**Background**

Survey firms test the ground under planned houses by screw weight sounding to JIS A 1221. A screw point on a string of rods is loaded in steps, then turned when it stops sinking. By hand this means stacking weights and counting turns all day. We need a tracked, walk-behind machine that carries the tester across a building plot and runs the test by itself, with one operator.

**Goals**

- Put 0.05, 0.15, 0.25, 0.5, 0.75 and 1 kN on the rod, and measure the load.
- Turn the rod at about 25 rpm with up to 210 N m for short periods, and measure the torque.
- Record depth and half turns.
- Feed one full rod length per stroke, and return in 6 s or less.
- Pull the string out with 1.5 kN.
- Test to 15 m (35 kg of rods), with rods for 8 m carried on board.
- Travel at 0.8 km/h or more and climb a 15° loading ramp.

**Constraints**

- 100 machines a year.
- Rods: 19 mm diameter, 750 mm long, M14 threads. Screw point: 33 mm diameter, 200 mm long.
- Ready for transport: at most 2.2 m long, 1.25 m wide and 1.4 m high.
- At most 500 kg, and at most 35 kPa mean pressure on the ground.
- Must stand level for testing on ground that falls 1 in 40 in any direction.
- No mains on site. The test equipment runs on 100 V single phase and draws at most 1200 W.
- Each handlebar grip takes 300 N downward from the operator.
- Rain, mud and air up to 40 °C.
- A lost supply or a pressed stop button must not let the test load fall.

---

## What the test asks for

The largest test load is 1 kN, but the largest force is the 1.5 kN pull on the way out. It acts on the rod, 280 mm in front of the column's centre. A 750 mm rod needs a longer stroke than itself, so the carriage travels 787 mm between its lower buffers and the home switch.

## Choices that shape the machine

| Question | Chosen | Alternative | Why it loses |
|---|---|---|---|
| Load on the rod | A carriage just over 1 kN, partly held up by the lift | A motor that presses down | A control fault could press with the drive's full 2.75 kN; a weight cannot exceed itself |
| Lift motor | On the carriage, climbing a fixed chain | At the column's foot, with a moving chain | Motor and reducer weigh 12.7 kg, which would have to return as ballast |
| Transport height | Mast hinged at the stand's rear | Telescopic mast | To stow under 1.4 m, rails and chain would need a joint inside the carriage's travel |
| Grip on the rod | Three balls in grooves | Jaws on a plain rod | At friction 0.15, 210 N m needs 210 / (0.15 × 0.0095) = 147 kN of clamping |
| Torque reading | Gauged cage under the gearmotor | Motor current | Gear friction lies between current and rod, and changes with temperature |

## A weight that climbs

The carriage is estimated at 111 kg, or 1.09 kN. Four trim plates of 1.4 kg each allow for drag in reducer and guides. Lifting it while pulling rods takes 1.09 + 1.5 = 2.59 kN.

The 550 W servo motor gives 3 N m. Gears of 20, 44 and 53 teeth and a 25:1 reducer multiply this by 66.25. At 85 % efficiency that is 169 N m, above the reducer's rated 160 N m, so 160 N m is the limit. On the sprocket's mean radius of 58.1 mm this gives 2.75 kN. At 1750 rpm the carriage moves at 160 mm/s.

One-way clutches in the large gear drive only upward. When the motor lowers faster than the rod sinks, they slip and the whole weight rests on the rod. The brake closes without current, and its supply runs through the stop button.

Eight eccentric followers grip two rails. The pull makes a moment about the chain of 1.5 kN × 0.34 m. Over follower rows 292 mm apart and two rails, that is 0.87 kN per roller; the carriage's overhang raises it to about 1.2 kN. The column is 100 mm square with 4 mm walls. At its windows the pull bends it to 420 N m / 21.0 cm³ = 20 MPa, rails not counted.

## Turning and measuring

A 400 W gearmotor, 45:1, drives the chuck through 18 and 27 teeth: 2.18 N m × 67.5 × 0.85 = 125 N m steadily, 210 N m for short periods, at 26 rpm. A one-way bearing keeps it from unscrewing the rods.

Two cylindrical roller bearings take the chain's side pull. Two angular contact bearings pass the test load through a ring-shaped load cell. Pushing the sleeve down 12 mm frees the balls. At 210 N m each ball carries about 210 / (3 × 0.0095) = 7.4 kN, so rods, shaft and sleeve are hardened.

## Standing level, lying low

Four screw jacks stand 1466 by 666 mm apart. Eight turns of 6.35 mm put a foot 51 mm below the tracks and leave 88 mm of stem in its tube.

If the machine rocks onto two diagonal jacks, a side rail's rear end carries half of it: 1962 N × 0.453 m / 4.66 cm³ = 191 MPa. Hence S355 for these two rails. For transport the mast lies back 65° onto a rubber rest, with the carriage down and the rods out.

## Carrier and handlebars

Each track is 160 mm wide and lies flat over 536 mm. At 500 kg this gives 29 kPa. A petrol engine drives both tracks through a belt and a gearbox with clutches and brake. Their 450 N m on a 76 mm radius is 5.9 kN; a 15° ramp needs about 1.7 kN at 500 kg with 10 % rolling resistance.

A grip loaded with 300 N stands 516 mm behind the handlebar's foot: 155 N m, or 160 MPa in the 25.4 × 2.6 mm tube, so it is also S355.

## Control and cables

A 1600 W inverter generator feeds the control box. It holds two inverters, a 24 V supply, a contactor and the controller. A filter fan carries off about 60 W. At an estimated 36 m³/h the air warms by some 5 K.

Four latches hold the box's lid, which has no hinges and lifts straight off. It is 271 mm deep and lies 134 mm from the carriage's handle, so on hinges at that side it would swing 137 mm into the carriage's path and could trap a hand there. The buttons lie under the lid, so it is off before a test can start. It is kept away from the mast meanwhile, and goes back on only with the breaker off.

One 20 mm cable arches from the box to the carriage, with a plug at each end. A conduit leads on to the chuck unit. No two sockets on the controller board match, so its leads cannot be swapped.

## Pieces and processes

At 100 machines a year no piece justifies its own mould or die. Sections are sawn and plates laser-cut; seats, toothed pieces and solid blocks are machined.

| Family | Material | Process | What it asks of the shape |
|---|---|---|---|
| Chassis, deck, stand, column | S235; side rails and bogie shaft S355 | Sawn tube, laser-cut plate, welded | Sleeves where bolts clamp a tube |
| Guide rails | S355 | Bright drawn bar, sawn | Running faces left bare |
| Covers, control box | DC01 | Laser-cut, folded | Open corners, clinch nuts |
| Weights, follower blocks | S235 | Milled flat bar | Plain blocks |
| Elevator walls | Aluminium 6061-T6 | Bored and milled | Foot milled and reamed to the bore |
| Gears, chuck shaft, sleeve | 16MnCr5 | Turned, toothed or milled, case-hardened, ground | Grinding stock on the seats |
| Rods, chain sprockets, both sensors | 42CrMo4 | Turned, milled; rods and teeth hardened | Turned blanks |
| Track rollers | Cast iron | Turned from cast bar | Round throughout |

Engine, gearbox, tracks, motors, reducer, chains, bearings, jack screws, connectors and generator are bought.

## Assembly and service

The chassis gets its drive, wheels and tracks first, then handlebars and deck. The load mount slides onto the column from below, before the stand is bolted on. Elevator and chuck units are built on the bench and set on the mount. The weights then hang on keyholes, and lift off by their handles. The spin drive slides 3 mm each way to tension its chain.

## Check against the brief

| Target | Verdict |
|---|---|
| Six loads to 1 kN, measured | Not shown: the estimated 1.09 kN leaves 9 % for drag, so the carriage must be weighed and its drag measured; accuracy to be tested |
| About 25 rpm, 210 N m | Speed met: 26 rpm; 210 N m puts 210 / 1.5 = 140 N m on the one-way bearing, just over the 138 N m rating of a CSK30, so a larger one must be fitted, with shaft and sprockets to suit, and this peak tested; torque reading to be calibrated |
| Depth and half turns | Met: encoders on lift and spin drive; 0.18 mm a pulse, and 33.75 motor turns to half a turn of the rod |
| Stroke, return in 6 s | Met: 787 mm in 4.9 s |
| Pull 1.5 kN | Open: 2.75 kN against an estimated 2.59 kN is 6 % in hand before guide friction; to be tested |
| 15 m; 8 m on board | The 35 kg string lies within the pull; the holder's 11 rods alone make 8.25 m |
| 0.8 km/h, 15° ramp | Met on speed (0.96 km/h) and force; grip and tipping to be tested |
| 2.2 × 1.25 × 1.4 m | Met: about 1.9 × 1.11 × 1.20 m, feet screwed in |
| 500 kg, 35 kPa | Met by estimate on the tracks: 400 kg, 23 kPa; to be weighed. The jack feet press with about 50 kPa; if the buyer's limit covers them too, they must be larger |
| Level at 1 in 40 | Met: 51 mm over the 1610 mm diagonal is 1 in 32 |
| 100 V, 1200 W | Voltage met; 1200 W is an estimate, to be measured; the spin motor's peak and the lift motor's rated power together take 670 + 550 = 1220 W at the shafts alone, so the controller must keep them apart |
| 300 N per grip | Met: 160 MPa in S355, by estimate about 225 MPa with the mast on its rest |
| 40 °C, rain, mud | Box at about 45 °C by estimate; heat and sealing to be tested |
| Load held without supply | The brake closes without current; with the 35 kg string hanging on the carriage it must hold (1090 + 343) N × 0.0581 m / 66.25 = 1.26 N m, to be tested; the brake's rated torque isn't specified yet and must exceed this |

Trade-offs, all still open; the first must change before release:

- The mast is tilted by hand, with an estimated 320 N at its T-handle and no strut to help. If let go it can crush someone, so a self-locking hand drive must move and hold it over the full 65°. This need is missed: the model that follows has no such drive. The mast's weight passes over the hinge on the way, so the drive must push as well as pull. Its type, its force over the whole swing and its seats on stand and deck have to be worked out.
- The lift's reserve is small, so the carriage must not gain weight. If friction uses it up, a 21-tooth lift sprocket must replace the 23-tooth one, and the chain, with its anchor, lug and backing, must stand 5 mm nearer to it: 3.02 kN, with a return in 5.4 s.
- Wear of the rod grooves under the balls needs a life test before release.

design.py (build123d, millimetres) builds the pieces and their assembly, and ends with product, the parts list, where each made piece names the folder of its shop programs. Its other words: bodies: what moves as one, the first standing still; joins: how the copies of a body hold; joints: a tree, each at 0 in the pose drawn; stops: copies that meet at the end of a range; couples: gears, screws, belts and cables; springs: their two ends; cables: drawn only; order: each copy with the way it comes from, and how far; show: about six seconds of the product at work; beside: lies by the product; digs: goes into the ground; yearly: how many are made in a year; spec: the ratings, loads, sizes and flows of such a product; drives: what moves each axis; tools: tool points with their payload. Part 1 of 7:

FILE: design.py
"""Automatic screw weight sounding machine on a walk-behind rubber crawler."""

import math

from build123d import *


# ---------------------------------------------------------------- sizes
# x points to the rod, y to the machine's left; the column stands over the origin.
UP, DOWN, FRONT, REAR, LEFT, RIGHT = (0, 0, 1), (0, 0, -1), (1, 0, 0), (-1, 0, 0), (0, 1, 0), (0, -1, 0)
PITCH = {3: 0.5, 4: 0.7, 5: 0.8, 6: 1, 8: 1.25, 10: 1.5, 12: 1.75, 14: 2}  # ISO 261 coarse
CLEAR = {3: 3.4, 4: 4.5, 5: 5.5, 6: 6.6, 8: 9, 10: 11, 12: 13.5}  # ISO 273 medium
TIGHT, SNUG, EASY = 0.02, 0.01, 0.02  # interference of press fits and of small bearings' seats (k5, N7); play of a sliding seat (H7)
CLINCH = {3: (4.2, 6.3, 1.5), 4: (5.4, 7.9, 2), 6: (8.7, 11, 4)}  # self-clinching nuts: hole, body, height
CLIPS = {17: (16.2, 1), 30: (28.6, 1.5), 40: (37.5, 1.75)}  # DIN 471: groove, thickness
BEARINGS = {6001: (12, 28, 8), 6003: (17, 35, 10), 6004: (20, 42, 12), 6005: (25, 47, 12), 6006: (30, 55, 13), 6202: (15, 35, 11)}

# Crawler
TRACK_Y, TRACK_W, TRACK_T, TRACK_LUG, TRACK_LINKS = 225, 160, 18, 14, 38
IDLER_X, IDLER_D, IDLER_RIM, IDLER_HUB, IDLER_HUB_D, WHEEL_GAP = 114, 177.8, 30, 110, 58, 56
BEAM_Y, BEAM_Z, BEAM_W, BEAM_H, BEAM_REAR, BEAM_FRONT = 115, 138, 40, 60, -640, 206
IDLER_AXLE, AXLE_EYE_T, AXLE_EYE_L, AXLE_EYE_NUT, COLLAR = 32, 20, 78, 18, (32, 50, 16)  # collar: DIN 705
IDLER_BACK, IDLER_AHEAD = 30, 10  # from the tight track: back gives 60 of slack, where lifting the horns over a rim takes 44
BOGIE_X, BOGIE_HALF, BOGIE_SHAFT, BOGIE_TUBE, BOGIE_BUSH = -270, 150, 30, 42, (34, 30)
ROLLER_D, ROLLER_W, ROLLER_DISH, FORK_GAP, FORK_T, TAIL_X = 128, 126, 22, 134, 6, -656
ROLLER_Z, ROLLER_SEAT = TRACK_LUG + TRACK_T + ROLLER_D / 2, ROLLER_W / 2 - ROLLER_DISH
FORK_IN, FORK_OUT = TRACK_Y - FORK_GAP / 2 - FORK_T, TRACK_Y + FORK_GAP / 2 + FORK_T
ROLLER_XS = (BOGIE_X + BOGIE_HALF, BOGIE_X - BOGIE_HALF, TAIL_X)
DRIVE_X, DRIVE_Z, DRIVE_R, DRIVE_TEETH, DRIVE_T, DRIVE_HUB_Y, DRIVE_HUB = -740, 186, 70, 8, 15, 195, 50
POST_XS, BEARER_Z, BEARER_BOLT_Y = (20, -580), 352, 60
TRAVEL_RATIO, GEARBOX_Y, GEARBOX_BOLTS = 48, 89, [(x, z) for x in (-835, -675) for z in (135, 320)]
AXLE_GEAR, INPUT_GEAR = 131, 98
INPUT_X, INPUT_Z, INPUT_PULLEY, ENGINE_PULLEY, VEE_Y = -795, 288, 150, 70, -114  # the belt passes between the input pulley's rim and the axle tube, 13 apart
ENGINE_X, ENGINE_BASE, CRANK_Z, TANK_Z, CLEANER_Z, SHIFT_Z = -815, 359, 465, 607, 592, 300
ENGINE_BOLTS, ENGINE_FOOT = [(ENGINE_X + x, y) for x in (-66, 96) for y in (-40, 40)], 14  # the GP160's base, 162 x 80
CRANK_D, INPUT_D, TANK_X, FILLER_X = 20, 17, -830, -815  # the GP160's S shaft, with a 5 mm key
JOCKEY_AT, JOCKEY_D, JOCKEY_HUB, JOCKEY_ARM_T, JOCKEY_BOLTS = (-837, 398), 50, 17.5, 8, [(-884, 290), (-884, 335)]  # the arm's pivot and lock bolt
BELT_COVER_Y, BELT_COVER_XS, BELT_COVER_POSTS, ENGINE_FACE, COVER_T, COVER_PILLAR = -133, (-902, -705), [(-882, 520), (-748, 520)], -90, 1.5, 40
BELT_COVER_ZS = (195, 560)
BAR_Y, BAR_D, BAR_WALL, BAR_BEND, BAR_FOOT_X, BAR_KNEE_X, BAR_Z, BAR_END_X, GRIP_L = 232, 25.4, 2.6, 76, -650, -940, 818, -1160, 115
BAR_BOLTS = [(BAR_FOOT_X + x, BAR_Y - 34) for x in (-22, 22)]
BAR_BEAM, BAR_BEAM_Y, BAR_FOOT_T = (80, 40), 250, 8
LEVER_X, LEVER_SCREW_Z, LEVER_PIVOT_Z, LEVER_SWING, STEER_X, STEER_PIVOT, STEER_SWING = -990, 22, -42, 40, -1022, (-10, -54), 26
THROTTLE_AT, THROTTLE_SWING = (125, -60), 50  # on the lever plate
HOOD_X, HOOD_Z, HOOD_W, HOOD_T, HOOD_BEND, HOOD_BOLT_Z, HOOD_BOLT_YS = -858, 835, 380, 3, 24, 772, (-110, 0, 110)
REST_FOOT_X, REST_LEAN, REST_Y, REST_L, REST_BAR = -965, 22, 90, 222, 74.4
REST_FOOT_T, REST_BOLTS = 4, [(x, y) for y in (-122, 122) for x in (-22, 22)]
CROSS_BAR_D, CROSS_BAR_WALL, COPE_D, DASH_W = 22, 2, BAR_D + 1, 276  # the cross bar lies under the rest's foot, in the line of the mast's weight

# Deck, jacks and trays
DECK, DECK_T, RAIL, RAIL_WALL, RAIL_Y, DECK_REAR, DECK_FRONT = 400, 2, 40, 3, 335, -1030, 390
RAIL_Z = DECK - DECK_T - RAIL / 2
CROSS_XS, ARM_Y, INNER_RAIL_Y, SHEET_REAR = (178, POST_XS[0], -150, POST_XS[1]), 168, 275, -600
JACK_XS, JACK_Y, JACK_D, JACK_TOP, JACK_L, JACK_ARM = (DECK_FRONT + 23, DECK_REAR - 23), 333, 42.4, 446, 200, 50
JACK_PIVOT_Z, JACK_PIN_Z, EAR_T, LUG_T = RAIL_Z + 46, RAIL_Z - 46, 8, 6
STEM_D, STEM_L, STEM_PITCH, JACK_TURNS, JACK_LIFT, NUT_H, FOOT, FOOT_T = 34, 385, 6.35, 28, 8, 34, 140, 6
RING_BACK, LIFTING_BACK, LOOP_BACK = 118, 158, 128  # from the jack's axis
HOOP_X, HOOP_YS, HOOP_L, HOOP_H = 8, (250, 300), 235, 86
GEN_TRAY, BOX_TRAY = (-925, -410, -690, -386), (-336, 131, -672, -290)  # x0, x1, y0, y1; a shackle goes in between the generator's tray and the lifting plate
TRAY_Z, TRAY_H, TRAY_T, TRAY_BOLT_ZS, GEN_BRACKET_XS, GEN_BRACKET_T, BOX_BRACKET_Y = 430, 65, 3, (453, 481), (-780, -460), 3, -315
STRAP_X, BOX_HOOK_XS, EYE_W = -705, (-160, 70), 28
TRAY_ARM_XS, TRAY_ARM_L = (-830, -510, -270, 20), 250
GEN_EYES, BOX_EYES = [(STRAP_X, GEN_TRAY[2] + 29), (STRAP_X, GEN_TRAY[3] - 29)], [(x, BOX_TRAY[2] + 29) for x in BOX_HOOK_XS]
EYE_H, EYE_D, BOX_STRAPS = 28, 5, [(-256, -657, -495), (97, -657, -340)]  # x of each strap, y of its outer and inner eye
STRAP_EYES = [(x, y) for x, *ys in BOX_STRAPS for y in ys]
HOLDER_X, HOLDER_SLOPE, HOLDER_YS, HOLDER_T = -385, 45, (251, 334), 2
HOLDER_LOW, HOLDER_HIGH, HOLDER_FLOOR, HOLDER_MOUTH, HOLDER_TIP, HOLDER_TOP = 140, 288, -140, 229, 446, 200
POCKET_W, TRIM, SHIELD_X, SHIELD_W = 40, 3, -597, 430
HOLDER_SEAM, HOLDER_HANDLE_X = HOLDER_FLOOR + 25, 372  # along the rods: where the trough's edges begin to show between the compartments, and the handle under it
TOW_Y, CAP_T = 110, 2

# Stand and column
STAND, STAND_Y, STAND_REAR, STAND_FRONT = 60, 185, -235, 382
STAND_TOP = DECK + STAND
TILT_X, TILT_Z, TILT = -205, DECK + STAND / 2, 65
STAND_BAR, STAND_BAR_XS, BUFFER_Y, BUFFER_H = 30, (232, -160), 107, 20
STAND_KNOB_X, WELD_NUT_H = -55, 6.5  # the knobs lock the wheels' frame in the stand's tubes when the tester is used off its carrier
CLAMP_X, CLAMP_Y, CLAMP_W, CLAMP_T, CLAMP_SWING, CLAMP_ENDS, EYE_BOLT_L = 366, 254, 40, 8, 90, (117, 204), 60
COLUMN, COLUMN_TOP, COLUMN_FOOT_T, FOOT_BOLTS = 100, DECK + 1300, 12, [(x, y) for x in (-30, 30) for y in (-30, 30)]
COLUMN_BASE, BEARER_SCREWS = STAND_TOP + COLUMN_FOOT_T, [(x, y) for y in (-87, 87) for x in (-15, 15)]  # two beside each rail
WINDOW_ZS, PORT_Z, HANDLE_Z, HANDLE_D, HANDLE_L = (890, 1393), 808, COLUMN_TOP - 20, 22, 460
GUIDE_W, GUIDE_H, GUIDE_TOP = 32, 30, 1640
CHAIN, ROLL_D, LINK_H, LINK_GAP, LINK_T, TOOTH_T = 15.875, 10.16, 15, 9.6, 2, 8.5  # ISO 606 10A
TOOTH_TOP, TOOTH_RELIEF, TOOTH_LEAD = 4, 2, 7.5  # ISO 606: a tooth's height over the pitch circle; each side falls away by the relief over the lead
PITCH_R = {teeth: CHAIN / 2 / math.sin(math.pi / teeth) for teeth in (18, 23, 27)}
CHAIN_X, CHAIN_Z, CHAIN_LINKS, ANCHOR_Z, ANCHOR_T, CHAIN_LUG_T = -60, 575, 61, 520, 15, 12

# Carriage: heights are taken from the underside of the load mount
CARRIAGE, LIFT_TOP, OVERRUN = 1224, DECK + 867, 24  # the home switch ends the stroke at LIFT_TOP; the top buffers lie an overrun higher
LIFT_RANGE = (STAND_TOP + BUFFER_H - CARRIAGE, LIFT_TOP + OVERRUN - CARRIAGE)
MOUNT_REAR, MOUNT_FRONT, MOUNT_Y, MOUNT_H, MOUNT_T, MOUNT_TOP, BASE_TOP = -166, 377, 113, 98, 12, 108, 118
CHANNEL_Y, CHANNEL_T, CHANNEL_TOP = 112, 6, 357
FOLLOWER_D, FOLLOWER_ZS, BLOCK_Y = 26, (38, 330), COLUMN / 2 + GUIDE_H + 1
FOLLOWER_X = (GUIDE_W + FOLLOWER_D) / 2 + 0.05
WEIGHT_X, WEIGHT_L, WEIGHT_H, WEIGHT_T, FRONT_WEIGHT_L, FRONT_WEIGHT_H = 155, 330, 120, 28, 280, 104
PEG_Z, PEG_DROP, SIDE_PEGS, FRONT_PEGS, SIDE_GRIPS, FRONT_GRIPS, WEIGHT_WEB = 58, 19, 140, 208, 260, 256, 19
GRIP_PITCH, GRIP_H, GRIP_D = 82, 40, 10
TRIM_X, TRIM_PLATE, TRIM_PLATES, TRIM_SCREW_YS = -120, (72, 124, 20), 4, (-40, 40)
STOP_AT, STOP_BLOCK, STOP_BUFFER = (-59, 23), (16, 20, 30), 15
KNOBS = [(x, s * y) for x, y in ((-36, 128), (295, 100)) for s in (-1, 1)]
CHUCK_SCREWS, ELEVATOR_SCREWS = [(70, -100), (70, 100)], [(-135, -75), (-135, 75)]
CASE_HANDLE, CASE_HANDLE_H, KNOB_BLOCK_H, FOLLOWER_STUDS = 100, 42, 21, (31, 43)

# Elevator unit
EL_REAR, EL_FRONT, EL_RIGHT, EL_LEFT, EL_SHELF, EL_TOP, EL_T = -196, -70, -188, 188, 250, 354, 2
LIFT_TEETH, LIFT_BORE, LIFT_Z, REDUCER_RATIO, REDUCER_D, REDUCER_PILOT, REDUCER_PCD = 23, 20 + EASY, 184, 25, 90, 68, 80
LIFT_R, MESH_PLAY = LIFT_TEETH * CHAIN / math.tau, 0.15  # the mean radius on which the sprocket climbs the chain
LIFT_X, LIFT_MOTOR_X, LIFT_MOTOR_Z = CHAIN_X - PITCH_R[LIFT_TEETH] - MESH_PLAY, -133, 303
MODULE, PINION_TEETH, IDLER_TEETH, GEAR_TEETH, BACKLASH = 1.5, 20, 44, 53, 0.15
MOTOR_FRAME, MOTOR_FLANGE_T, MOTOR_SPIGOT, MOTOR_REGISTER, MOTOR_PCD, MOTOR_SHAFT_L = 100, 10, 80, 3.5, 100, 30  # square servo frame, IEC 60072 flange FF100, 14 mm shaft
GEAR_PLATE_Y, GEAR_PLATE_T, GEAR_PLATE_TOP, GEAR_Y = -146, 10, 348, -170
REDUCER_WALL_Y, BEARING_WALL_Y, WALL_T = -22, 35, 12  # each wall's left face
EL_DOWEL_XS, STAYS, SEAT_LIP = (-156, -110), [(-182, 236), (-84, 236)], 2
EL_SCREW_XS, GEAR_COVER_ZS, EL_EDGE_YS, EL_FRONT_ZS, EL_HANDLE_Z = (-174, -92), (140, 225, 330), (-120, 0, 165), (140, 225), 207
GEAR_COVER_POSTS, GEAR_PILLAR = [(-186, 126), (-186, 338), (-80, 126), (-80, 250), (-80, 338)], GEAR_PLATE_Y - GEAR_PLATE_T - EL_RIGHT - EL_T
ENCODER_X, ENCODER_Z, ENCODER_Y, PULLEY_Y, PULLEY_DS = -168, 160, 56, 45, (38, 19)
PLUG_Y, PLUG_Z, ROUND_PLUG_Y, LOUVRE_Y, LOUVRE_SCREW = 135, 205, 150, 96, (112, 238)
PLUG_SCREWS = [(a, b) for a in (-41.5, 41.5) for b in (-16, 16)]  # housing size 10B: 83 x 32
SOCKET_SCREWS = [(ROUND_PLUG_Y + a, PLUG_Z + b) for a in (-19, 19) for b in (-19, 19)]
DUST_CAP_AT, PLUG_CAP_AT, MAIN_CAP_AT = (-104, EL_LEFT, 176), (18, CHANNEL_Y, 166), (-215, 70, -42)
CABLE_WAY, EL_EARTH = (-165, -100, 105, 170), (-110, 160)
HOME_AT, LIMIT_AT, HOME_FACE, HOME_L, FLAG_T, FLAG_L = (44, 236), (44, 216), -58, 45, 6, 40  # the switches at the top of the stroke

# Chuck unit
ROD_X, ROD_D, ROD_L, ROD_THREAD, GROOVE_R, GROOVE_ENDS = 280, 19, 750, 14, 5.5, (22, 52)
STARTER_L, POINT_L, ROD_NECK = 545, 200, 11.5  # the first rod carries the screw point
SPIN_X, SPIN_TEETH, SPIN_LINKS, SPIN_CHAIN_Z, GEARHEAD_RATIO = 127, (18, 27), 42, 68, 45  # teeth and ratio
SPINDLE_D, SPINDLE_BORE, SPINDLE_ENDS, SPINDLE_BEARING = 40, 20, (30, 286), (40, 68, 15)  # it ends below the chain case, so that the mud it strips off the rod falls outside
HOUSING_D, HOUSING_SPIGOT, HOUSING_BOTTOM, HOUSING_TOP, HOUSING_CAP_TOP, HOUSING_PCD = 112, 82, 84, 180, 203, 97
STACK_Z, CELL_H, CELL_PAD, CELL_WEB, CELL_PEG, PRESSURE_H, END_FLOAT = 94, 14, 12, 2.5, 9, 7, 0.2
CELL_RELIEF = (CELL_H - CELL_WEB) / 2
CELL_Z = STACK_Z + 3 * SPINDLE_BEARING[2]
RACE_Z, CLIP_T, HUB_ZS, CLUTCH_D, CLUTCH_W = CELL_Z + CELL_H + PRESSURE_H, CLIPS[SPINDLE_D][1], (52, 80), 62, 16
CLIP_ZS = (HUB_ZS[0] - CLIP_T, HUB_ZS[1], STACK_Z - CLIP_T, CELL_Z, RACE_Z - CLIP_T, RACE_Z + SPINDLE_BEARING[2], 205)
BALL_D, BALL_Z, SLEEVE_Z, SLEEVE_TOP, SLEEVE_TRAVEL, SPRING_TOP, CAP_PIN_Z = 15, 254, 216, 270, 12, 238, 278
CAP_PIN_HOLE, CAP_PIN_FLOOR, PUSH_HOLE = 4.1, 14.8, 2.5  # the cap's pins slide in, and the O-ring keeps them
BALL_R, TRACK_R, BALL_SEAT_R, RECESS_D, SKIRT_BORE, CUP_FLOOR = GROOVE_R + BALL_D / 2, 8, 9.1, 50, 56, 3  # the balls' centres; their tracks in rod and sleeve
ROD_TOP, ROD_FLOAT = BALL_Z + GROOVE_ENDS[0], GROOVE_ENDS[1] - GROOVE_ENDS[0]  # clear of the ground, the rods hang by their grooves' upper ends
RELIEF_D, RELIEF_ZS, CELL_SLOT_R = 68.4, (STACK_Z + SPINDLE_BEARING[2] - 1, RACE_Z), 29.5
GAUGE_R, GAUGE_ANGLES = 30, [span + end for span in (90, 210, 330) for end in (-13, 13)]  # at both ends of three spans, where the web bends most: one is stretched, the other squeezed
BALL_OUT, CUP_Z, CELL_LEAD_Z = (RECESS_D - BALL_D) / 2 - BALL_R, CLIP_ZS[-1] + CLIP_T, CELL_Z + CELL_H - CELL_RELIEF + 2
SENSOR_SPIGOT, SENSOR_FOOT, WAIST, WAIST_ZS, CAGE_WINDOW, CHAIN_SET = 66, 84, (42, 48), (135, 163), (26, 18), 3  # CHAIN_SET: each way, to tension the chain
CAGE_Z = sum(WAIST_ZS) / 2
SENSOR_TOP, SENSOR_PCD, BLOCK_TOP, BLOCK_W, GEARHEAD_BOLT, GEARHEAD_TOP, FAN_Z, MOTOR_TOP = 175, 98, 203, 132, 54, 269, 395, 448
BLOCK_BRACKET, BLOCK_BRACKET_XS = (44, 16, 3), (-14, 14)
GUARD_D, GUARD_Y, GUARD_X, GUARD_FRONT, GUARD_RAIL_Z, GUARD_KNEE, GUARD_TOP, GUARD_SCREW_XS = 14, 77, 232, 358, 200, 290, (204, 360), (262, 330)
CHAIN_CASE, CASE_PILLAR, CHAIN_CASE_POST, BASE_HANDLE = (68, 362, -86, 86), 65, (205, 73), (188, 100)
CHAIN_CASE_Z = MOUNT_TOP - CASE_PILLAR - COVER_T
JUNCTION = (78, 182, 66, 126, 285, 443)
JUNCTION_GLAND, CONDUIT_D = (JUNCTION[0] + 22, JUNCTION[2] + 24, JUNCTION[4] - 14), 17

# Control box: measured from its rear outer bottom corner
BOX_AT, BOX_L, BOX_W, BOX_H, BOX_T, FLOOR_T = (-238, -645, TRAY_Z + TRAY_T + 14), 325, 275, 375, 2, 4
PANEL_H, PANEL_SCREWS, BOX_HANDLE, LID_H, LATCH_YS = 50, [(20, 345), (255, 345)], (125, 305), 36, (45, 230)
DOOR, DOOR_H, PANE = (10, 315, 12, 300), 12, (145, 283, 93, 268)
DOOR_SCREWS = [(x, z) for x in (DOOR[0] + 14, DOOR[1] - 14) for z in (DOOR[2] + 14, DOOR[3] - 14)]
PANE_HINGE_XS, PANE_PIVOT, PANE_CATCH = (PANE[0] + 18, PANE[1] - 18), 7.3, ((PANE[0] + PANE[1]) / 2, PANE[3] - 8)
BUTTON_XS, BUTTON_YS, BUTTON_HOLE = (148, 192, 236, 280, 202), (45, 105, 170, 232), 22.5  # IEC 60947-5-1, 22 mm
BUTTONS = {"Red button": [(0, 0), (1, 0)], "Yellow button": [(2, 0), (2, 1)], "Green button": [(0, 1), (1, 1), (3, 1), (3, 2)], "Stop button": [(3, 0)], "Selector": [(2, 2)], "Pilot lamp": [(3, 3), (4, 3)]}
KEYPAD, DISPLAY, PRINTER, CARDS = (64, 85, 92, 104), (96, 208, 156, 100), (214, 160, 104, 100), (214, 236, 112, 46)  # centre and size
BREAKER, BREAKER_DEPTH, BOX_EARTH = (70, 200, 70, 90), 66, (16, 95)
VENT_X, INTAKE_Z, INTAKE_L, OUTLET_Z, OUTLET_L, VENT_SLOTS, VENT_SLOT, VENT_PITCH = BOX_L / 2, 68, 205, 262, 110, 6, 6, 14  # air comes in beside the inverters and leaves through the fan
BOX_FAN, BOX_FAN_T, BOX_FAN_PITCH = 120, 30, 105  # the standard 120 mm frame, 25 deep, on its filter
BOX_PLUG, INLET = (218, 200), (70, 120)
DEVICES = {"Inverter": ([(55, 192), (135, 192)], 68, 118, 130), "Power supply": ([(210, 192)], 50, 110, 100), "Contactor": ([(280, 215)], 45, 60, 85), "Braking resistor": ([(225, 62)], 40, 84, 25)}
BOARD_AT, BOARD_L, BOARD_W, BOARD_HOLES, BOARD_Z = (30, 16), 150, 96, [(x, y) for x in (6, 144) for y in (6, 90)], 12
BOARD_T, BOARD_SOCKETS = 1.6, {"24 V": (138, 81), "Head": (33, 88), "Inverter 1": (70, 88), "Inverter 2": (95, 88), "Stop": (108, 88), "Coil": (120, 88), "Cards": (100, 58), "Keypad": (23, 8), "Display": (60, 8), "Buttons": (90, 8), "Printer": (120, 8)}

# Generator
GEN_X, GEN_Y, GEN_L, GEN_W, GEN_H = -667, (GEN_TRAY[2] + GEN_TRAY[3]) / 2, 505, 286, 355
SUPPLY_PLUG = [(GEN_X + GEN_L / 2 + x, GEN_Y + 15, TRAY_Z + TRAY_T + 165) for x in (-8, 16, 40)]  # its face, and the ends of its body and its sleeve


# ---------------------------------------------------------------- sketch and feature helpers
def polar(r, degrees, centre=(0, 0)):
    return centre[0] + r * math.cos(math.radians(degrees)), centre[1] + r * math.sin(math.radians(degrees))


def circle_of(d, count, start=0, centre=(0, 0)):
    return [polar(d / 2, start + 360 * k / count, centre) for k in range(count)]


def rounded(points, radii, closed):
    """A wire through the points, each corner rounded by its radius."""
    points, runs = [Vector(*p) for p in points], []
    for k, (p, r) in enumerate(zip(points, radii)):
        if not r or not closed and k in (0, len(points) - 1):
            runs.append((p, None, p))
            continue
        a, b = (points[k - 1] - p).normalized(), (points[(k + 1) % len(points)] - p).normalized()
        half = math.radians(a.get_angle(b)) / 2
        runs.append((p + a * r / math.tan(half), p + (a + b).normalized() * (r / math.sin(half) - r), p + b * r / math.tan(half)))
    edges = []
    for k, (start, middle, end) in enumerate(runs):
        if middle is not None:
            edges.append(Edge.make_three_point_arc(start, middle, end))
        onward = runs[(k + 1) % len(runs)][0]
        if (closed or k < len(runs) - 1) and (onward - end).length > 1e-6:
            edges.append(Edge.make_line(end, onward))
    return Wire(edges)


def outline(*corners, mode=Mode.ADD):
    """Sketch: a polygon of (x, y) or (x, y, radius)."""
    face = Face(rounded([c[:2] for c in corners], [c[2] if len(c) > 2 else 0 for c in corners], True))
    add(face if face.normal_at().Z > 0 else -face, mode=mode)


def oblong(x0, x1, y0, y1, r=0, mode=Mode.ADD):
    outline((x0, y0, r), (x1, y0, r), (x1, y1, r), (x0, y1, r), mode=mode)


def window(x0, x1, y0, y1, r=2):
    oblong(x0, x1, y0, y1, r, Mode.SUBTRACT)


def discs(d, *centres, mode=Mode.ADD):
    with Locations(*centres):
        Circle(d / 2, mode=mode)


def holes(d, *centres):
    discs(d, *centres, mode=Mode.SUBTRACT)


def arc_slot(w, r, start, turn, centre=(0, 0)):
    """Sketch: cuts a slot about the centre, from the angle start."""
    SlotArc(Edge.make_three_point_arc(*[polar(r, start + turn * f, centre) for f in (0, 0.5, 1)]), w, mode=Mode.SUBTRACT)


def strip(points, t, r=None):
    """Sketch: the section of a sheet folded along the points, which lies to their left; r is the inner radius."""
    points, near, far, r = [Vector(*p) for p in points], [], [], r or t
    ways = [(b - a).normalized() for a, b in zip(points, points[1:])]
    for k, p in enumerate(points):
        a, b = ways[max(k - 1, 0)], ways[min(k, len(ways) - 1)]
        q, turn = p + Vector(-a.Y - b.Y, a.X + b.X) * t / (1 + a.dot(b)), a.cross(b).Z
        bent = abs(turn) > 1e-6
        near.append((p.X, p.Y, bent * (r + t * (turn > 0))))
        far.append((q.X, q.Y, bent * (r + t * (turn < 0))))
    outline(*near, *far[::-1])


def fold(plane, points, t, start, end, r=None):
    """A folded sheet, from start to end along the plane's normal."""
    with BuildSketch(plane.offset(start)) as section:
        strip(points, t, r)
    extrude(section.sketch, end - start, dir=plane.z_dir)


def pan(x0, x1, y0, y1, h, t):
    """A sheet on z = 0 with four sides folded up, corner to corner."""
    bend, seam = 2 * t, t + 0.2
    fold(Plane.XZ, [(x0, h), (x0, 0), (x1, 0), (x1, h)], t, -y1 + bend, -y0 - bend)
    fold(Plane.YZ, [(y0, h), (y0, 0), (y1, 0), (y1, h)], t, x0 + bend, x1 - bend)
    for x in (x0, x1 - t):
        block(x, x + t, y0 + seam, y1 - seam, bend + t, h)
    for y in (y0, y1 - t):
        block(x0 + seam, x1 - seam, y, y + t, bend + t, h)


def block(x0, x1, y0, y1, z0, z1, r=0, axis=Axis.Z, mode=Mode.ADD):
    solid = Solid.make_box(x1 - x0, y1 - y0, z1 - z0, Plane((x0, y0, z0)))
    add(solid.fillet(r, solid.edges().filter_by(axis)) if r else solid, mode=mode)


def pocket(*sizes, **words):
    block(*sizes, **words, mode=Mode.SUBTRACT)


def boss(d, length, way, *starts, mode=Mode.ADD):
    add([Solid.make_cylinder(d / 2, length, Plane(s, z_dir=way)) for s in starts], mode=mode)


def bore(d, depth, way, *starts):
    boss(d, depth, way, *starts, mode=Mode.SUBTRACT)


def tapped(d, depth, way, *starts):
    """Blind threads, with the core hole drilled on for the tap."""
    bore(d, depth, way, *starts)
    bore(round(d - PITCH[d], 1), depth + 2 * PITCH[d], way, *starts)


def countersunk(d, depth, way, *starts):
    """Holes for ISO 10642 screws."""
    bore(CLEAR[d], depth, way, *starts)
    add([Solid.make_cone(1.12 * d + 0.1, d / 2, 0.62 * d + 0.1, Plane(s, z_dir=way)) for s in starts], mode=Mode.SUBTRACT)


def screw_head(d, way, place):
    """A slotted pan head that belongs to a bought unit."""
    plane = Plane(place, z_dir=way)
    turned((0, 0), (d, 0), (d, 0.4 * d, 0.15 * d), (0, 0.4 * d), plane=plane)
    with Locations(plane.offset(0.4 * d)):
        Box(d + 0.2, 0.15 * d, 0.4 * d, mode=Mode.SUBTRACT)


def turned(*profile, plane=Plane.XY, mode=Mode.ADD):
    """A profile of (diameter, z) or (diameter, z, chamfer), revolved about the plane's z."""
    points = []
    for k, (d, z, *edge) in enumerate(profile):
        here = Vector(d / 2, z)
        beside = [Vector(p[0] / 2, p[1]) for p in (profile[k - 1], profile[(k + 1) % len(profile)])]
        points += [here + (p - here).normalized() * edge[0] for p in beside] if edge else [here]
    with BuildSketch(Plane(plane.origin, plane.x_dir, -plane.y_dir)) as section:
        outline(*[(p.X, p.Y) for p in points])
    revolve(section.sketch, Axis(plane.origin, plane.z_dir), mode=mode)


def bent(points, d, r, wall=0):
    """Rod or tube bent through the points."""
    path = rounded(points, [r] * len(points), False)
    with BuildSketch(Plane(points[0], z_dir=Vector(*points[1]) - Vector(*points[0]))) as section:
        Circle(d / 2)
        if wall:
            Circle(d / 2 - wall, mode=Mode.SUBTRACT)
    sweep(section.sketch, path)


def box_tube(w, h, wall, length):
    with BuildSketch() as section:
        RectangleRounded(w, h, 2 * wall)
        RectangleRounded(w - 2 * wall, h - 2 * wall, wall, mode=Mode.SUBTRACT)
    extrude(section.sketch, length)


def keyseat(shaft, w, depth, z0, z1):
    """A DIN 6885 seat on the +x side of a shaft along z."""
    pocket(shaft / 2 - depth, shaft, -w / 2, w / 2, z0, z1, r=w / 2 - 0.001, axis=Axis.X)


def keyway(w, to, z0, z1):
    pocket(0, to, -w / 2, w / 2, z0, z1)


def loop(wheels, grow=0):
    """The wire round the wheels (x, y, r), listed anticlockwise; one that bears on it from outside has a negative r."""
    normals, edges = [], []
    for (x, y, r), (u, v, s) in zip(wheels, wheels[1:] + wheels[:1]):
        normals.append(math.degrees(math.atan2(v - y, u - x) - math.acos((r - s) / math.hypot(u - x, v - y))))
    for k, (x, y, r) in enumerate(wheels):
        start, wrap = normals[k - 1], (normals[k] - normals[k - 1]) % 360
        if 0.01 < wrap < 359:
            edges.append(Edge.make_three_point_arc(*[polar(r + grow, start + (wrap - 360 * (r < 0)) * f, (x, y)) for f in (0, 0.5, 1)]))
        u, v, s = wheels[(k + 1) % len(wheels)]
        edges.append(Edge.make_line(polar(r + grow, normals[k], (x, y)), polar(s + grow, normals[k], (u, v))))
    return Wire(edges)


def band(wheels, inner, outer):
    add(Face(loop(wheels, outer)))
    add(Face(loop(wheels, inner)), mode=Mode.SUBTRACT)


def involute(teeth):
    """Sketch: a 20 degree spur gear with a tooth on +x."""
    pitch = MODULE * teeth / 2
    base, root, tip = pitch * math.cos(math.radians(20)), pitch - 1.25 * MODULE, pitch + MODULE
    roll = lambda r: math.degrees(math.tan(math.acos(min(base / r, 1))) - math.acos(min(base / r, 1)))
    half = lambda r: 90 / teeth - math.degrees(BACKLASH / 2 / pitch) + roll(pitch) - roll(r)
    low, edges = max(base, root), []
    for k in range(teeth):
        a, step = 360 * k / teeth, 360 / teeth
        for side in (-1, 1):
            edges.append(Edge.make_three_point_arc(*[polar(r, a + side * half(r)) for r in (low, (low + tip) / 2, tip)]))
            if low > root:
                edges.append(Edge.make_line(polar(root, a + side * half(low)), polar(low, a + side * half(low))))
        edges.append(Edge.make_three_point_arc(*[polar(tip, a + s * half(tip)) for s in (-1, 0, 1)]))
        edges.append(Edge.make_three_point_arc(*[polar(root, b) for b in (a + half(low), a + step / 2, a + step - half(low))]))
    add(Face(Wire(edges)))


def chain_wheel(teeth):
    """The toothed disc of an ISO 606 10A sprocket, about z = 0, with a roller seat on +x."""
    r, step, edges = PITCH_R[teeth], 360 / teeth, []
    tip, seat, flank, half = r + TOOTH_TOP, 0.505 * ROLL_D, 0.12 * ROLL_D * (teeth + 2), 65 - 45 / teeth
    foot, centre = polar(seat, 180 - half, (r, 0)), polar(seat + flank, 180 - half, (r, 0))
    away = math.hypot(*centre)
    ends = 360 - half, 180 + math.degrees(math.atan2(centre[1], centre[0]) + math.acos((away**2 + flank**2 - tip**2) / (2 * away * flank)))
    rise = [foot, polar(flank, sum(ends) / 2, centre), polar(flank, ends[1], centre)]
    for k in range(teeth):
        here, back, onward = [[Vector(x, s * y).rotate(Axis.Z, a * step) for x, y in rise] for s, a in ((1, k), (-1, k), (-1, k + 1))]
        edges += [Edge.make_three_point_arc(*q) for q in (back, (back[0], polar(r - seat, k * step), here[0]), here, (here[-1], polar(tip, (k + 0.5) * step), onward[-1]))]
    with BuildSketch() as section:
        add(Face(Wire(edges)))
    extrude(section.sketch, TOOTH_T / 2, both=True)
    for z, way in ((TOOTH_T / 2, DOWN), (-TOOTH_T / 2, UP)):
        turned((2 * (tip - TOOTH_LEAD), 0), (2 * (tip + TOOTH_LEAD), 0), (2 * (tip + TOOTH_LEAD), 2 * TOOTH_RELIEF), plane=Plane((0, 0, z), FRONT, way), mode=Mode.SUBTRACT)


def at(x, y, z, way=UP, turn=0):
    """A place whose z points along way; its y is up, or its x is forward."""
    across = {FRONT: LEFT, REAR: RIGHT}.get(way, FRONT)
    return Plane((x, y, z), across, way).location * Rot(0, 0, turn)


def level(z, points):
    return [(x, y, z) for x, y in points]


# ---------------------------------------------------------------- plain stock and standard parts
def make_tube(d, wall, length):
    with BuildPart() as p:
        with BuildSketch():
            Circle(d / 2)
            if wall:
                Circle(d / 2 - wall, mode=Mode.SUBTRACT)
        extrude(amount=length)
    return p.part


def make_box_tube(w, h, wall, length):
    with BuildPart() as p:
        box_tube(w, h, wall, length)
    return p.part


def make_flat(w, h, t, r=0):
    with BuildPart() as p:
        with BuildSketch():
            oblong(-w / 2, w / 2, -h / 2, h / 2, r)
        extrude(amount=t)
    return p.part


def make_ring(d, outer, h, edge=0):
    with BuildPart() as p:
        c = (edge,) if edge else ()
        turned((d, 0, *c), (outer, 0, *c), (outer, h, *c), (d, h, *c))
    return p.part


def make_bent(points, d, r, wall=0):
    with BuildPart() as p:
        bent(points, d, r, wall)
    return p.part


def hexagon(flats, z0, z1, mode=Mode.ADD):
    with BuildSketch(Plane.XY.offset(z0)) as section:
        RegularPolygon(flats / 2, 6, major_radius=False)
    extrude(section.sketch, z1 - z0, mode=mode)


FLATS = {4: 7, 5: 8, 6: 10, 8: 13, 10: 16, 12: 18}


def make_bolt(d, length):
    with BuildPart() as p:  # ISO 4017
        hexagon(FLATS[d], 0, {6: 4, 8: 5.3, 10: 6.4, 12: 7.5}[d])
        boss(d, length, DOWN, (0, 0, 0))
    return p.part


def make_cap_screw(d, length):
    with BuildPart() as p:  # ISO 4762
        head = {4: 7, 5: 8.5, 6: 10, 8: 13, 10: 16}[d]
        turned((0, -length), (d, -length), (d, 0), (head, 0), (head, d, 0.08 * d), (0, d))
        hexagon({4: 3, 5: 4, 6: 5, 8: 6, 10: 8}[d], 0.45 * d, d, Mode.SUBTRACT)
    return p.part


def make_button_screw(d, length):
    with BuildPart() as p:  # ISO 7380
        head, h = {3: 5.7, 4: 7.6, 6: 10.5}[d], 0.55 * d
        turned((0, -length), (d, -length), (d, 0), (head, 0), (head, 0.15 * h), (0.9 * head, 0.45 * h), (0.5 * head, h), (0, h))
        hexagon(0.62 * d, 0.3 * h, h, Mode.SUBTRACT)
    return p.part


def make_flush_screw(d, length):
    with BuildPart() as p:  # ISO 10642
        turned((0, -length), (d, -length), (d, -0.62 * d), (2.24 * d, 0), (0, 0))
        hexagon(0.66 * d, -0.4 * d, 0, Mode.SUBTRACT)
    return p.part


def make_nut(d, nylon=True, thin=False):
    with BuildPart() as p:  # ISO 7040, ISO 4032, ISO 4035
        h = d / 2 if thin else {4: 3.2, 8: 6.8, 10: 8.4, 12: 10.8}[d]
        hexagon(FLATS[d], 0, h)
        if nylon:
            boss(0.92 * FLATS[d], 0.3 * d, UP, (0, 0, h))
        bore(d, 2 * d, UP, (0, 0, 0))
    return p.part


def make_weld_nut():
    with BuildPart() as p:  # DIN 929 M8
        hexagon(14, 0, WELD_NUT_H)
        bore(8, WELD_NUT_H, UP, (0, 0, 0))
    return p.part


def make_wing_screw(d, length):
    with BuildPart() as p:  # DIN 316
        turned((0, -length), (d, -length, 0.7 * PITCH[d]), (d, 0), (2 * d, 0), (1.7 * d, 1.2 * d), (0, 1.2 * d))
        with BuildSketch(Plane.XZ):
            for s in (-1, 1):
                outline((s * 0.6 * d, 0.1 * d), (s * 2.9 * d, 1.2 * d, 0.7 * d), (s * 1.9 * d, 2.9 * d, 0.7 * d), (s * 0.4 * d, 1.1 * d))
        extrude(amount=0.2 * d, both=True)
    return p.part


def make_shoulder_screw():
    with BuildPart() as p:  # ISO 7379 10 x 20; its shoulder stands on z = 0
        neck = WEIGHT_WEB + 1
        turned((0, -13), (8, -13, 0.8), (8, 0), (10, 0), (10, neck), (16, neck), (16, neck + 7, 0.6), (0, neck + 7))
        hexagon(5, neck + 3, neck + 7, Mode.SUBTRACT)
    return p.part


def make_clinch_nut(d):
    with BuildPart() as p:  # its shank lies in the sheet, under z = 0
        shank, body, h = CLINCH[d]
        turned((d, -0.9), (shank, -0.9), (shank, 0), (body, 0), (body, h), (d, h))
    return p.part


def make_pillar(length, d=6):
    with BuildPart() as p:  # male and female
        hexagon(FLATS[d], 0, length)
        boss(d, 8, DOWN, (0, 0, 0))
        bore(d, 12, DOWN, (0, 0, length))
    return p.part


def make_inner_ring(d, outer, w):
    with BuildPart() as p:
        rim = d + 0.32 * (outer - d)
        turned((d, 0, 0.4), (rim, 0), (rim, w), (d, w, 0.4))
    return p.part


def make_outer_ring(d, outer, w):
    with BuildPart() as p:
        rim = d + 0.32 * (outer - d) + 0.4
        turned((rim, 0), (outer, 0, 0.4), (outer, w, 0.4), (rim, w))
    return p.part


def make_circlip(shaft):
    with BuildPart() as p:  # DIN 471
        (groove, t), lug = CLIPS[shaft], {17: 3.8, 30: 5, 40: 6}[shaft]
        eyes = [polar((groove + lug) / 2 - 0.1, 180 + s * math.degrees(1.6 * lug / (groove + lug))) for s in (-1, 1)]
        with BuildSketch():
            discs(groove + 1.3 * lug, (0.1 * lug, 0))
            discs(lug, *eyes)
            holes(groove, (0, 0))
            holes(0.4 * lug, *eyes)
            window(-shaft, 0, -lug / 3, lug / 3, 0)
        extrude(amount=t)
    return p.part


def clip_groove(shaft, d, z):
    """Corners of a DIN 471 groove in a profile that runs up along diameter d; the clip lies on z."""
    groove, t = CLIPS[shaft]
    return (d, z - 0.05), (groove, z - 0.05), (groove, z + t + 0.05), (d, z + t + 0.05)


def make_earth_lug():
    with BuildPart() as p:  # crimp ring terminal
        with BuildSketch():
            discs(8.5, (0, 0))
            oblong(0, 14, -2, 2)
            holes(4.3, (0, 0))
        extrude(amount=0.8)
        boss(4, 8, FRONT, (6, 0, 2.1))
    return p.part


def make_rubber_foot():
    with BuildPart() as p:
        turned((0, -14), (25.2, -14), (30, 0), (0, 0))
    return p.part


def make_key(w, h, length):
    with BuildPart() as p:  # DIN 6885 A; its underside lies on x = 0
        block(0, h, -w / 2, w / 2, 0, length, r=w / 2 - 0.001, axis=Axis.X)
    return p.part


def make_case_handle():
    with BuildPart() as p:
        half = CASE_HANDLE / 2
        bent([(-half, 0, 0), (-half, 0, CASE_HANDLE_H), (half, 0, CASE_HANDLE_H), (half, 0, 0)], 16, 18)
        bore(6, 14, UP, (-half, 0, 0), (half, 0, 0))
    return p.part


# ---------------------------------------------------------------- crawler
def make_chassis_beam():
    with BuildPart() as p:
        box_tube(BEAM_W, BEAM_H, 3, BEAM_FRONT - BEAM_REAR)
        bore(BOGIE_SHAFT, BEAM_W, FRONT, (-BEAM_W / 2, 0, BOGIE_X - BEAM_REAR))
        half = IDLER_AXLE / 2 + 0.1
        pocket(-BEAM_W, BEAM_W, -half, half, IDLER_X - BEAM_REAR - half - IDLER_BACK, IDLER_X - BEAM_REAR + half + IDLER_AHEAD, r=half - 0.001, axis=Axis.X)  # tensioning slot
    return p.part


def make_beam_cap():
    with BuildPart() as p:
        with BuildSketch():
            RectangleRounded(BEAM_W - 2, BEAM_H - 2, 5)
            holes(CLEAR[10], (0, 0))
        extrude(amount=6)
    return p.part


def make_bogie_shaft():
    with BuildPart() as p:
        length = 2 * FORK_OUT + 0.6
        boss(BOGIE_SHAFT, length, UP, (0, 0, 0))
        tapped(12, 25, UP, (0, 0, 0))
        tapped(12, 25, DOWN, (0, 0, length))
    return p.part


def make_tail_tube():
    return make_box_tube(RAIL, RAIL, 3, 2 * FORK_OUT + 8)


TAIL_TUBE_Z = BEAM_Z + BEAM_H / 2 + RAIL / 2


def make_tail_plate():
    with BuildPart() as p:  # about the roller's axis
        x, z, half = POST_XS[1] - TAIL_X, TAIL_TUBE_Z - ROLLER_Z, RAIL / 2 + 0.2
        with BuildSketch():
            outline((-38, 2, 22), (2, -36, 22), (x + 30, z - 50, 10), (x + 30, z + 30, 8), (x - 32, z + 30, 10))
            window(x - half, x + half, z - half, z + half, 6)
            holes(15.3, (0, 0))
        extrude(amount=FORK_T)
    return p.part


def make_front_post():
    return make_box_tube(RAIL, RAIL, 2, BEARER_Z - BEAM_Z - BEAM_H / 2)


def make_rear_post():
    return make_box_tube(RAIL, RAIL, 2, BEARER_Z - TAIL_TUBE_Z - RAIL / 2)


def make_deck_bearer():
    with BuildPart() as p:
        with BuildSketch():
            RectangleRounded(56, 2 * BEAM_Y + 52, 5)
            holes(CLEAR[10], (0, -BEARER_BOLT_Y), (0, BEARER_BOLT_Y))
        extrude(amount=6)
    return p.part


def make_gearbox_plate():
    with BuildPart() as p:  # about the sprocket's axis
        top, bottom, rear, front, arch = ENGINE_BASE - 6 - DRIVE_Z, -72, -160, 126, INPUT_Z - DRIVE_Z + 14
        with BuildSketch():
            outline((rear, bottom, 8), (INPUT_X - DRIVE_X - 14, bottom, 5), (INPUT_X - DRIVE_X - 14, arch, 13), (28, arch, 40), (28, bottom, 5), (front, bottom, 8), (front, top), (rear, top))
            holes(CLEAR[8], *[(x - DRIVE_X, z - DRIVE_Z) for x, z in GEARBOX_BOLTS + JOCKEY_BOLTS])
        extrude(amount=6)
    return p.part

def make_engine_plate():
    with BuildPart() as p:
        with BuildSketch():
            half = [(-900, GEARBOX_Y + 4, 4), (-695, GEARBOX_Y + 4, 12), (-695, BAR_BEAM_Y, 4), (BAR_FOOT_X + BAR_BEAM[0] / 2, BAR_BEAM_Y, 4)]
            outline(*[(x - ENGINE_X, y, r) for x, y, r in half], *[(x - ENGINE_X, -y, r) for x, y, r in half[::-1]])
            holes(CLEAR[8], *[(x - ENGINE_X, y) for x, y in ENGINE_BOLTS])
            holes(CLEAR[10], *[(x - ENGINE_X, s * y) for x, y in BAR_BOLTS for s in (-1, 1)])
        extrude(amount=6)
    return p.part


def make_handlebar_beam():
    with BuildPart() as p:  # takes the handlebars' moment across the engine plate's wings
        box_tube(*BAR_BEAM, 3, 2 * BAR_BEAM_Y)
        bore(16.2, BAR_BEAM[1], LEFT, *[(x - BAR_FOOT_X, -BAR_BEAM[1] / 2, BAR_BEAM_Y + s * y) for x, y in BAR_BOLTS for s in (-1, 1)])
    return p.part


BUMPER_PATH = [(0, -106, 0), (-150, -106, 0), (-150, 106, 0), (0, 106, 0)]


def make_bumper():
    return make_bent(BUMPER_PATH, 22, 44, 2)


def make_idler_axle():
    with BuildPart() as p:
        seat, end, d = TRACK_Y - IDLER_HUB / 2, TRACK_Y + IDLER_HUB / 2 + 0.2, BEARINGS[6005][0]
        turned((0, -end), (d, -end, 0.5), (d, -seat), (IDLER_AXLE, -seat, 0.5), (IDLER_AXLE, seat, 0.5), (d, seat), (d, end, 0.5), (0, end))
        tapped(10, 22, UP, (0, 0, -end))
        tapped(10, 22, DOWN, (0, 0, end))
    return p.part


def make_axle_eye():
    with BuildPart() as p:  # inside the beam: the tension bolt draws the idler axle forward by it, and its tip runs in the slot
        with BuildSketch():
            outline((-32, -25, 22), (AXLE_EYE_L, -25, 10), (AXLE_EYE_L, 25, 10), (-32, 25, 22))
            holes(IDLER_AXLE + 0.4, (0, 0))
            window(0, AXLE_EYE_L - AXLE_EYE_NUT, -8, 8)
        extrude(amount=AXLE_EYE_T)
        bore(10, AXLE_EYE_NUT, REAR, (AXLE_EYE_L, 0, AXLE_EYE_T / 2))
    return p.part


def make_axle_collar():
    with BuildPart() as p:  # DIN 705 A
        d, outer, w = COLLAR
        turned((d + 0.05, 0, 0.5), (outer, 0, 1), (outer, w, 1), (d + 0.05, w, 0.5))
        bore(8, outer / 2, FRONT, (0, 0, w / 2))
    return p.part


def make_idler_hub():
    with BuildPart() as p:
        _, d, w = BEARINGS[6005]
        d, half = d - TIGHT, IDLER_HUB / 2
        turned((d, -half, 0.5), (IDLER_HUB_D, -half, 1), (IDLER_HUB_D, half, 1), (d, half, 0.5), (d, half - w), (40, half - w), (40, w - half), (d, w - half))
    return p.part


def make_idler_disc():
    with BuildPart() as p:
        with BuildSketch():
            Circle(IDLER_D / 2 - 5)
            with PolarLocations(0, 5, 20):
                outline((38, -11, 4), (62, -29, 5), (78, 0, 40), (62, 29, 5), (38, 11, 4), mode=Mode.SUBTRACT)
            holes(IDLER_HUB_D + 0.1, (0, 0))
        extrude(amount=6)
    return p.part


def make_idler_rim():
    return make_tube(IDLER_D, 5, IDLER_RIM)


def make_roller():
    with BuildPart() as p:
        _, d, w = BEARINGS[6202]
        d, half, waist, floor = d - TIGHT, ROLLER_W / 2, WHEEL_GAP / 2, ROLLER_W / 2 - ROLLER_DISH
        side = [(25, floor - w), (d, floor - w), (d, floor, 0.5), (ROLLER_D - 24, floor), (ROLLER_D - 14, half), (ROLLER_D, half, 1.5), (ROLLER_D, waist), (48, waist)]
        turned(*side, *[(a, -z, *c) for a, z, *c in side[::-1]])
    return p.part


def make_roller_axle():
    with BuildPart() as p:
        grip = FORK_OUT - FORK_IN
        turned((0, -5), (22, -5, 0.5), (22, 0), (15, 0), (15, grip - 3, 0.5), (9.5, grip - 3), (9.5, grip), (12, grip), (12, grip + 17, 1), (0, grip + 17))
        for y in (-12, 9):  # spanner flats
            pocket(-12, 12, y, y + 3, -5, 0)
    return p.part


def make_roller_spacer():
    return make_ring(15.1, 20, FORK_GAP / 2 - ROLLER_SEAT - 0.1, 0.3)


def make_roller_sleeve():
    return make_ring(15.25, 20, 2 * (ROLLER_SEAT - BEARINGS[6202][2]), 0.3)  # carries the nut's force from one inner ring to the other


def make_bogie_plate():
    with BuildPart() as p:  # about the pivot
        drop = ROLLER_Z - BEAM_Z
        with BuildSketch():
            with BuildLine():
                ThreePointArc((-BOGIE_HALF - 17, drop + 15), (0, 38), (BOGIE_HALF + 17, drop + 15))
                ThreePointArc((BOGIE_HALF + 17, drop + 15), (BOGIE_HALF + 19, drop - 12), (BOGIE_HALF - 6, drop - 22))
                ThreePointArc((BOGIE_HALF - 6, drop - 22), (0, -42), (6 - BOGIE_HALF, drop - 22))
                ThreePointArc((6 - BOGIE_HALF, drop - 22), (-BOGIE_HALF - 19, drop - 12), (-BOGIE_HALF - 17, drop + 15))
            make_face()
            holes(BOGIE_TUBE + 0.1, (0, 0))
            holes(15.3, (-BOGIE_HALF, drop), (BOGIE_HALF, drop))
        extrude(amount=FORK_T)
    return p.part


BOGIE_TUBE_Y = BEAM_Y + BEAM_W / 2 + 0.3
BOGIE_TUBE_L = FORK_OUT - BOGIE_TUBE_Y


def make_bogie_tube():
    with BuildPart() as p:  # reamed through after the plates are welded on; a bush at each end, and grease between them
        seat, h = BOGIE_BUSH[0] - 2 * TIGHT, BOGIE_TUBE_L
        turned((seat, 0, 0.5), (BOGIE_TUBE, 0), (BOGIE_TUBE, h), (seat, h, 0.5))
        bore(6, 6, REAR, (BOGIE_TUBE / 2, 0, h / 2))
    return p.part


def make_bogie_bush():
    return make_ring(BOGIE_SHAFT + 0.1, *BOGIE_BUSH, 0.4)


def make_grease_nipple():
    with BuildPart() as p:  # DIN 71412 A, M6
        turned((0, -5), (6, -5), (6, 3), (4, 5), (6.5, 8), (4, 10.5), (0, 10.5))
        hexagon(7, 0, 3)
    return p.part


def make_track_sprocket():
    with BuildPart() as p:
        with BuildSketch():
            Circle(DRIVE_R)
            with PolarLocations(0, DRIVE_TEETH):
                outline((60, -11), (DRIVE_R + 11, -6, 5), (DRIVE_R + 11, 6, 5), (60, 11))
            with PolarLocations(0, DRIVE_TEETH, 180 / DRIVE_TEETH):
                outline((30, 0, 4), (58, -15, 5), (58, 15, 5), mode=Mode.SUBTRACT)
            holes(46.1, (0, 0))
        extrude(amount=DRIVE_T)
    return p.part


def make_sprocket_hub():
    with BuildPart() as p:
        turned((25, 0, 0.5), (46, 0, 1), (46, DRIVE_HUB, 1), (25, DRIVE_HUB, 0.5))
        keyway(8, 15.8, 0, DRIVE_HUB)
    return p.part


TRACK_WHEELS = [(DRIVE_X, DRIVE_Z, DRIVE_R), (TAIL_X, ROLLER_Z, ROLLER_D / 2), (ROLLER_XS[0], ROLLER_Z, ROLLER_D / 2), (IDLER_X, BEAM_Z, IDLER_D / 2)]


def make_track():
    with BuildPart() as p:  # rubber crawler 160 x 60 x 38
        with BuildSketch():
            band(TRACK_WHEELS, 0.02, TRACK_T)
        extrude(amount=TRACK_W / 2, both=True)
        cord, lugs, windows = loop(TRACK_WHEELS, 6), [], []
        first, half = cord.param_at_point(Vector(DRIVE_X - DRIVE_R - 6, DRIVE_Z)), TRACK_W / 2
        tread = Solid.make_wedge(26, TRACK_LUG + 3, 76, 7, 3, 19, 73, Plane((-13, 9, -38)))
        horn = Solid.make_wedge(26, 26, 15, 8, 2, 18, 10, Plane((-13, 2, -7.5)))
        for k in range(2 * TRACK_LINKS):
            u = (first + k / 2 / TRACK_LINKS) % 1
            here = Plane(cord.position_at(u), cord.tangent_at(u), DOWN).location  # y points outward
            side = 1 if k % 2 else -1
            lugs.append(here * Pos(0, 0, side * (half - 39)) * Rot(0, side * 12, 0) * tread)
            if k % 2:
                lugs += [here * Rot(0, 0, 180) * Pos(0, 0, 18) * horn, here * Rot(0, 180, 180) * Pos(0, 0, 18) * horn]
            else:
                windows.append(here * Solid.make_box(34, 16, 20, Plane((-17, -10, -10))))
        add(lugs)
        add(windows, mode=Mode.SUBTRACT)
        block(-2000, 2000, 0, 1000, -half, half, mode=Mode.INTERSECT)
    return p.part


def make_gearbox():
    with BuildPart() as p:  # about the sprocket's axis
        x, z = INPUT_X - DRIVE_X, INPUT_Z - DRIVE_Z
        block(-120, 90, -GEARBOX_Y, GEARBOX_Y, -68, 154, r=22, axis=Axis.Y)
        block(-124, 94, -6, 6, -70, 156, r=24, axis=Axis.Y)
        boss(50, 280, LEFT, (0, -140, 0))
        for s, way in ((-1, LEFT), (1, RIGHT)):
            bore(30.1, 100, way, (0, s * 140, 0))
            bore(AXLE_GEAR + 1, 12, way, (0, s * 52.2, 0))
            bore(INPUT_GEAR + 1, 12.4, way, (x, s * 50.2, z))
            bore(8, 18, way, *[(a - DRIVE_X, s * GEARBOX_Y, b - DRIVE_Z) for a, b in GEARBOX_BOLTS])
        bore(17.1, 60, LEFT, (x, -GEARBOX_Y, z))
        bore(61, 100.4, LEFT, (x, -50.2, z))
        bore(12, 28, FRONT, (-124, 0, SHIFT_Z - DRIVE_Z))
    return p.part


def make_gearbox_axle():
    with BuildPart() as p:
        end = DRIVE_HUB_Y + DRIVE_HUB - 0.2
        turned((0, 40.4), (AXLE_GEAR, 40.4), (AXLE_GEAR, 52), (30, 52), (30, DRIVE_HUB_Y), (25, DRIVE_HUB_Y), (25, end, 0.5), (0, end))
        keyseat(25, 8, 4, DRIVE_HUB_Y + 5, DRIVE_HUB_Y + 45)
        bore(10, 22, DOWN, (0, 0, end))
    return p.part


def make_vee_pulley(d, shaft):
    with BuildPart() as p:  # section A
        turned((shaft - TIGHT, -10), (d + 6, -10), (d + 6, -6.6), (d - 10, -6.6), (d - 10, 6.6), (d + 6, 6.6), (d + 6, 10), (shaft - TIGHT, 10))
        keyway(5, shaft / 2 + 2.3, -10, 10)
    return p.part


def make_gearbox_input():
    with BuildPart() as p:
        turned((0, -50), (INPUT_GEAR, -50), (INPUT_GEAR, -38), (60, -38), (60, 38), (INPUT_GEAR, 38), (INPUT_GEAR, 50), (INPUT_D, 50), (INPUT_D, 10 - VEE_Y, 0.5), (0, 10 - VEE_Y))
        keyseat(INPUT_D, 5, 3, -8 - VEE_Y, 8 - VEE_Y)
    return p.part


def make_shift_lever():
    with BuildPart() as p:
        bent([(22, 0, 0), (-70, 0, 0), (-85, 0, 140), (-150, 0, 265)], 12, 25)
        with Locations((-152, 0, 270)):
            Sphere(18)
        block(-125, -55, -70, 70, 125, 131, r=8)
        block(-129, -125, -62, 62, 70, 131)
    return p.part
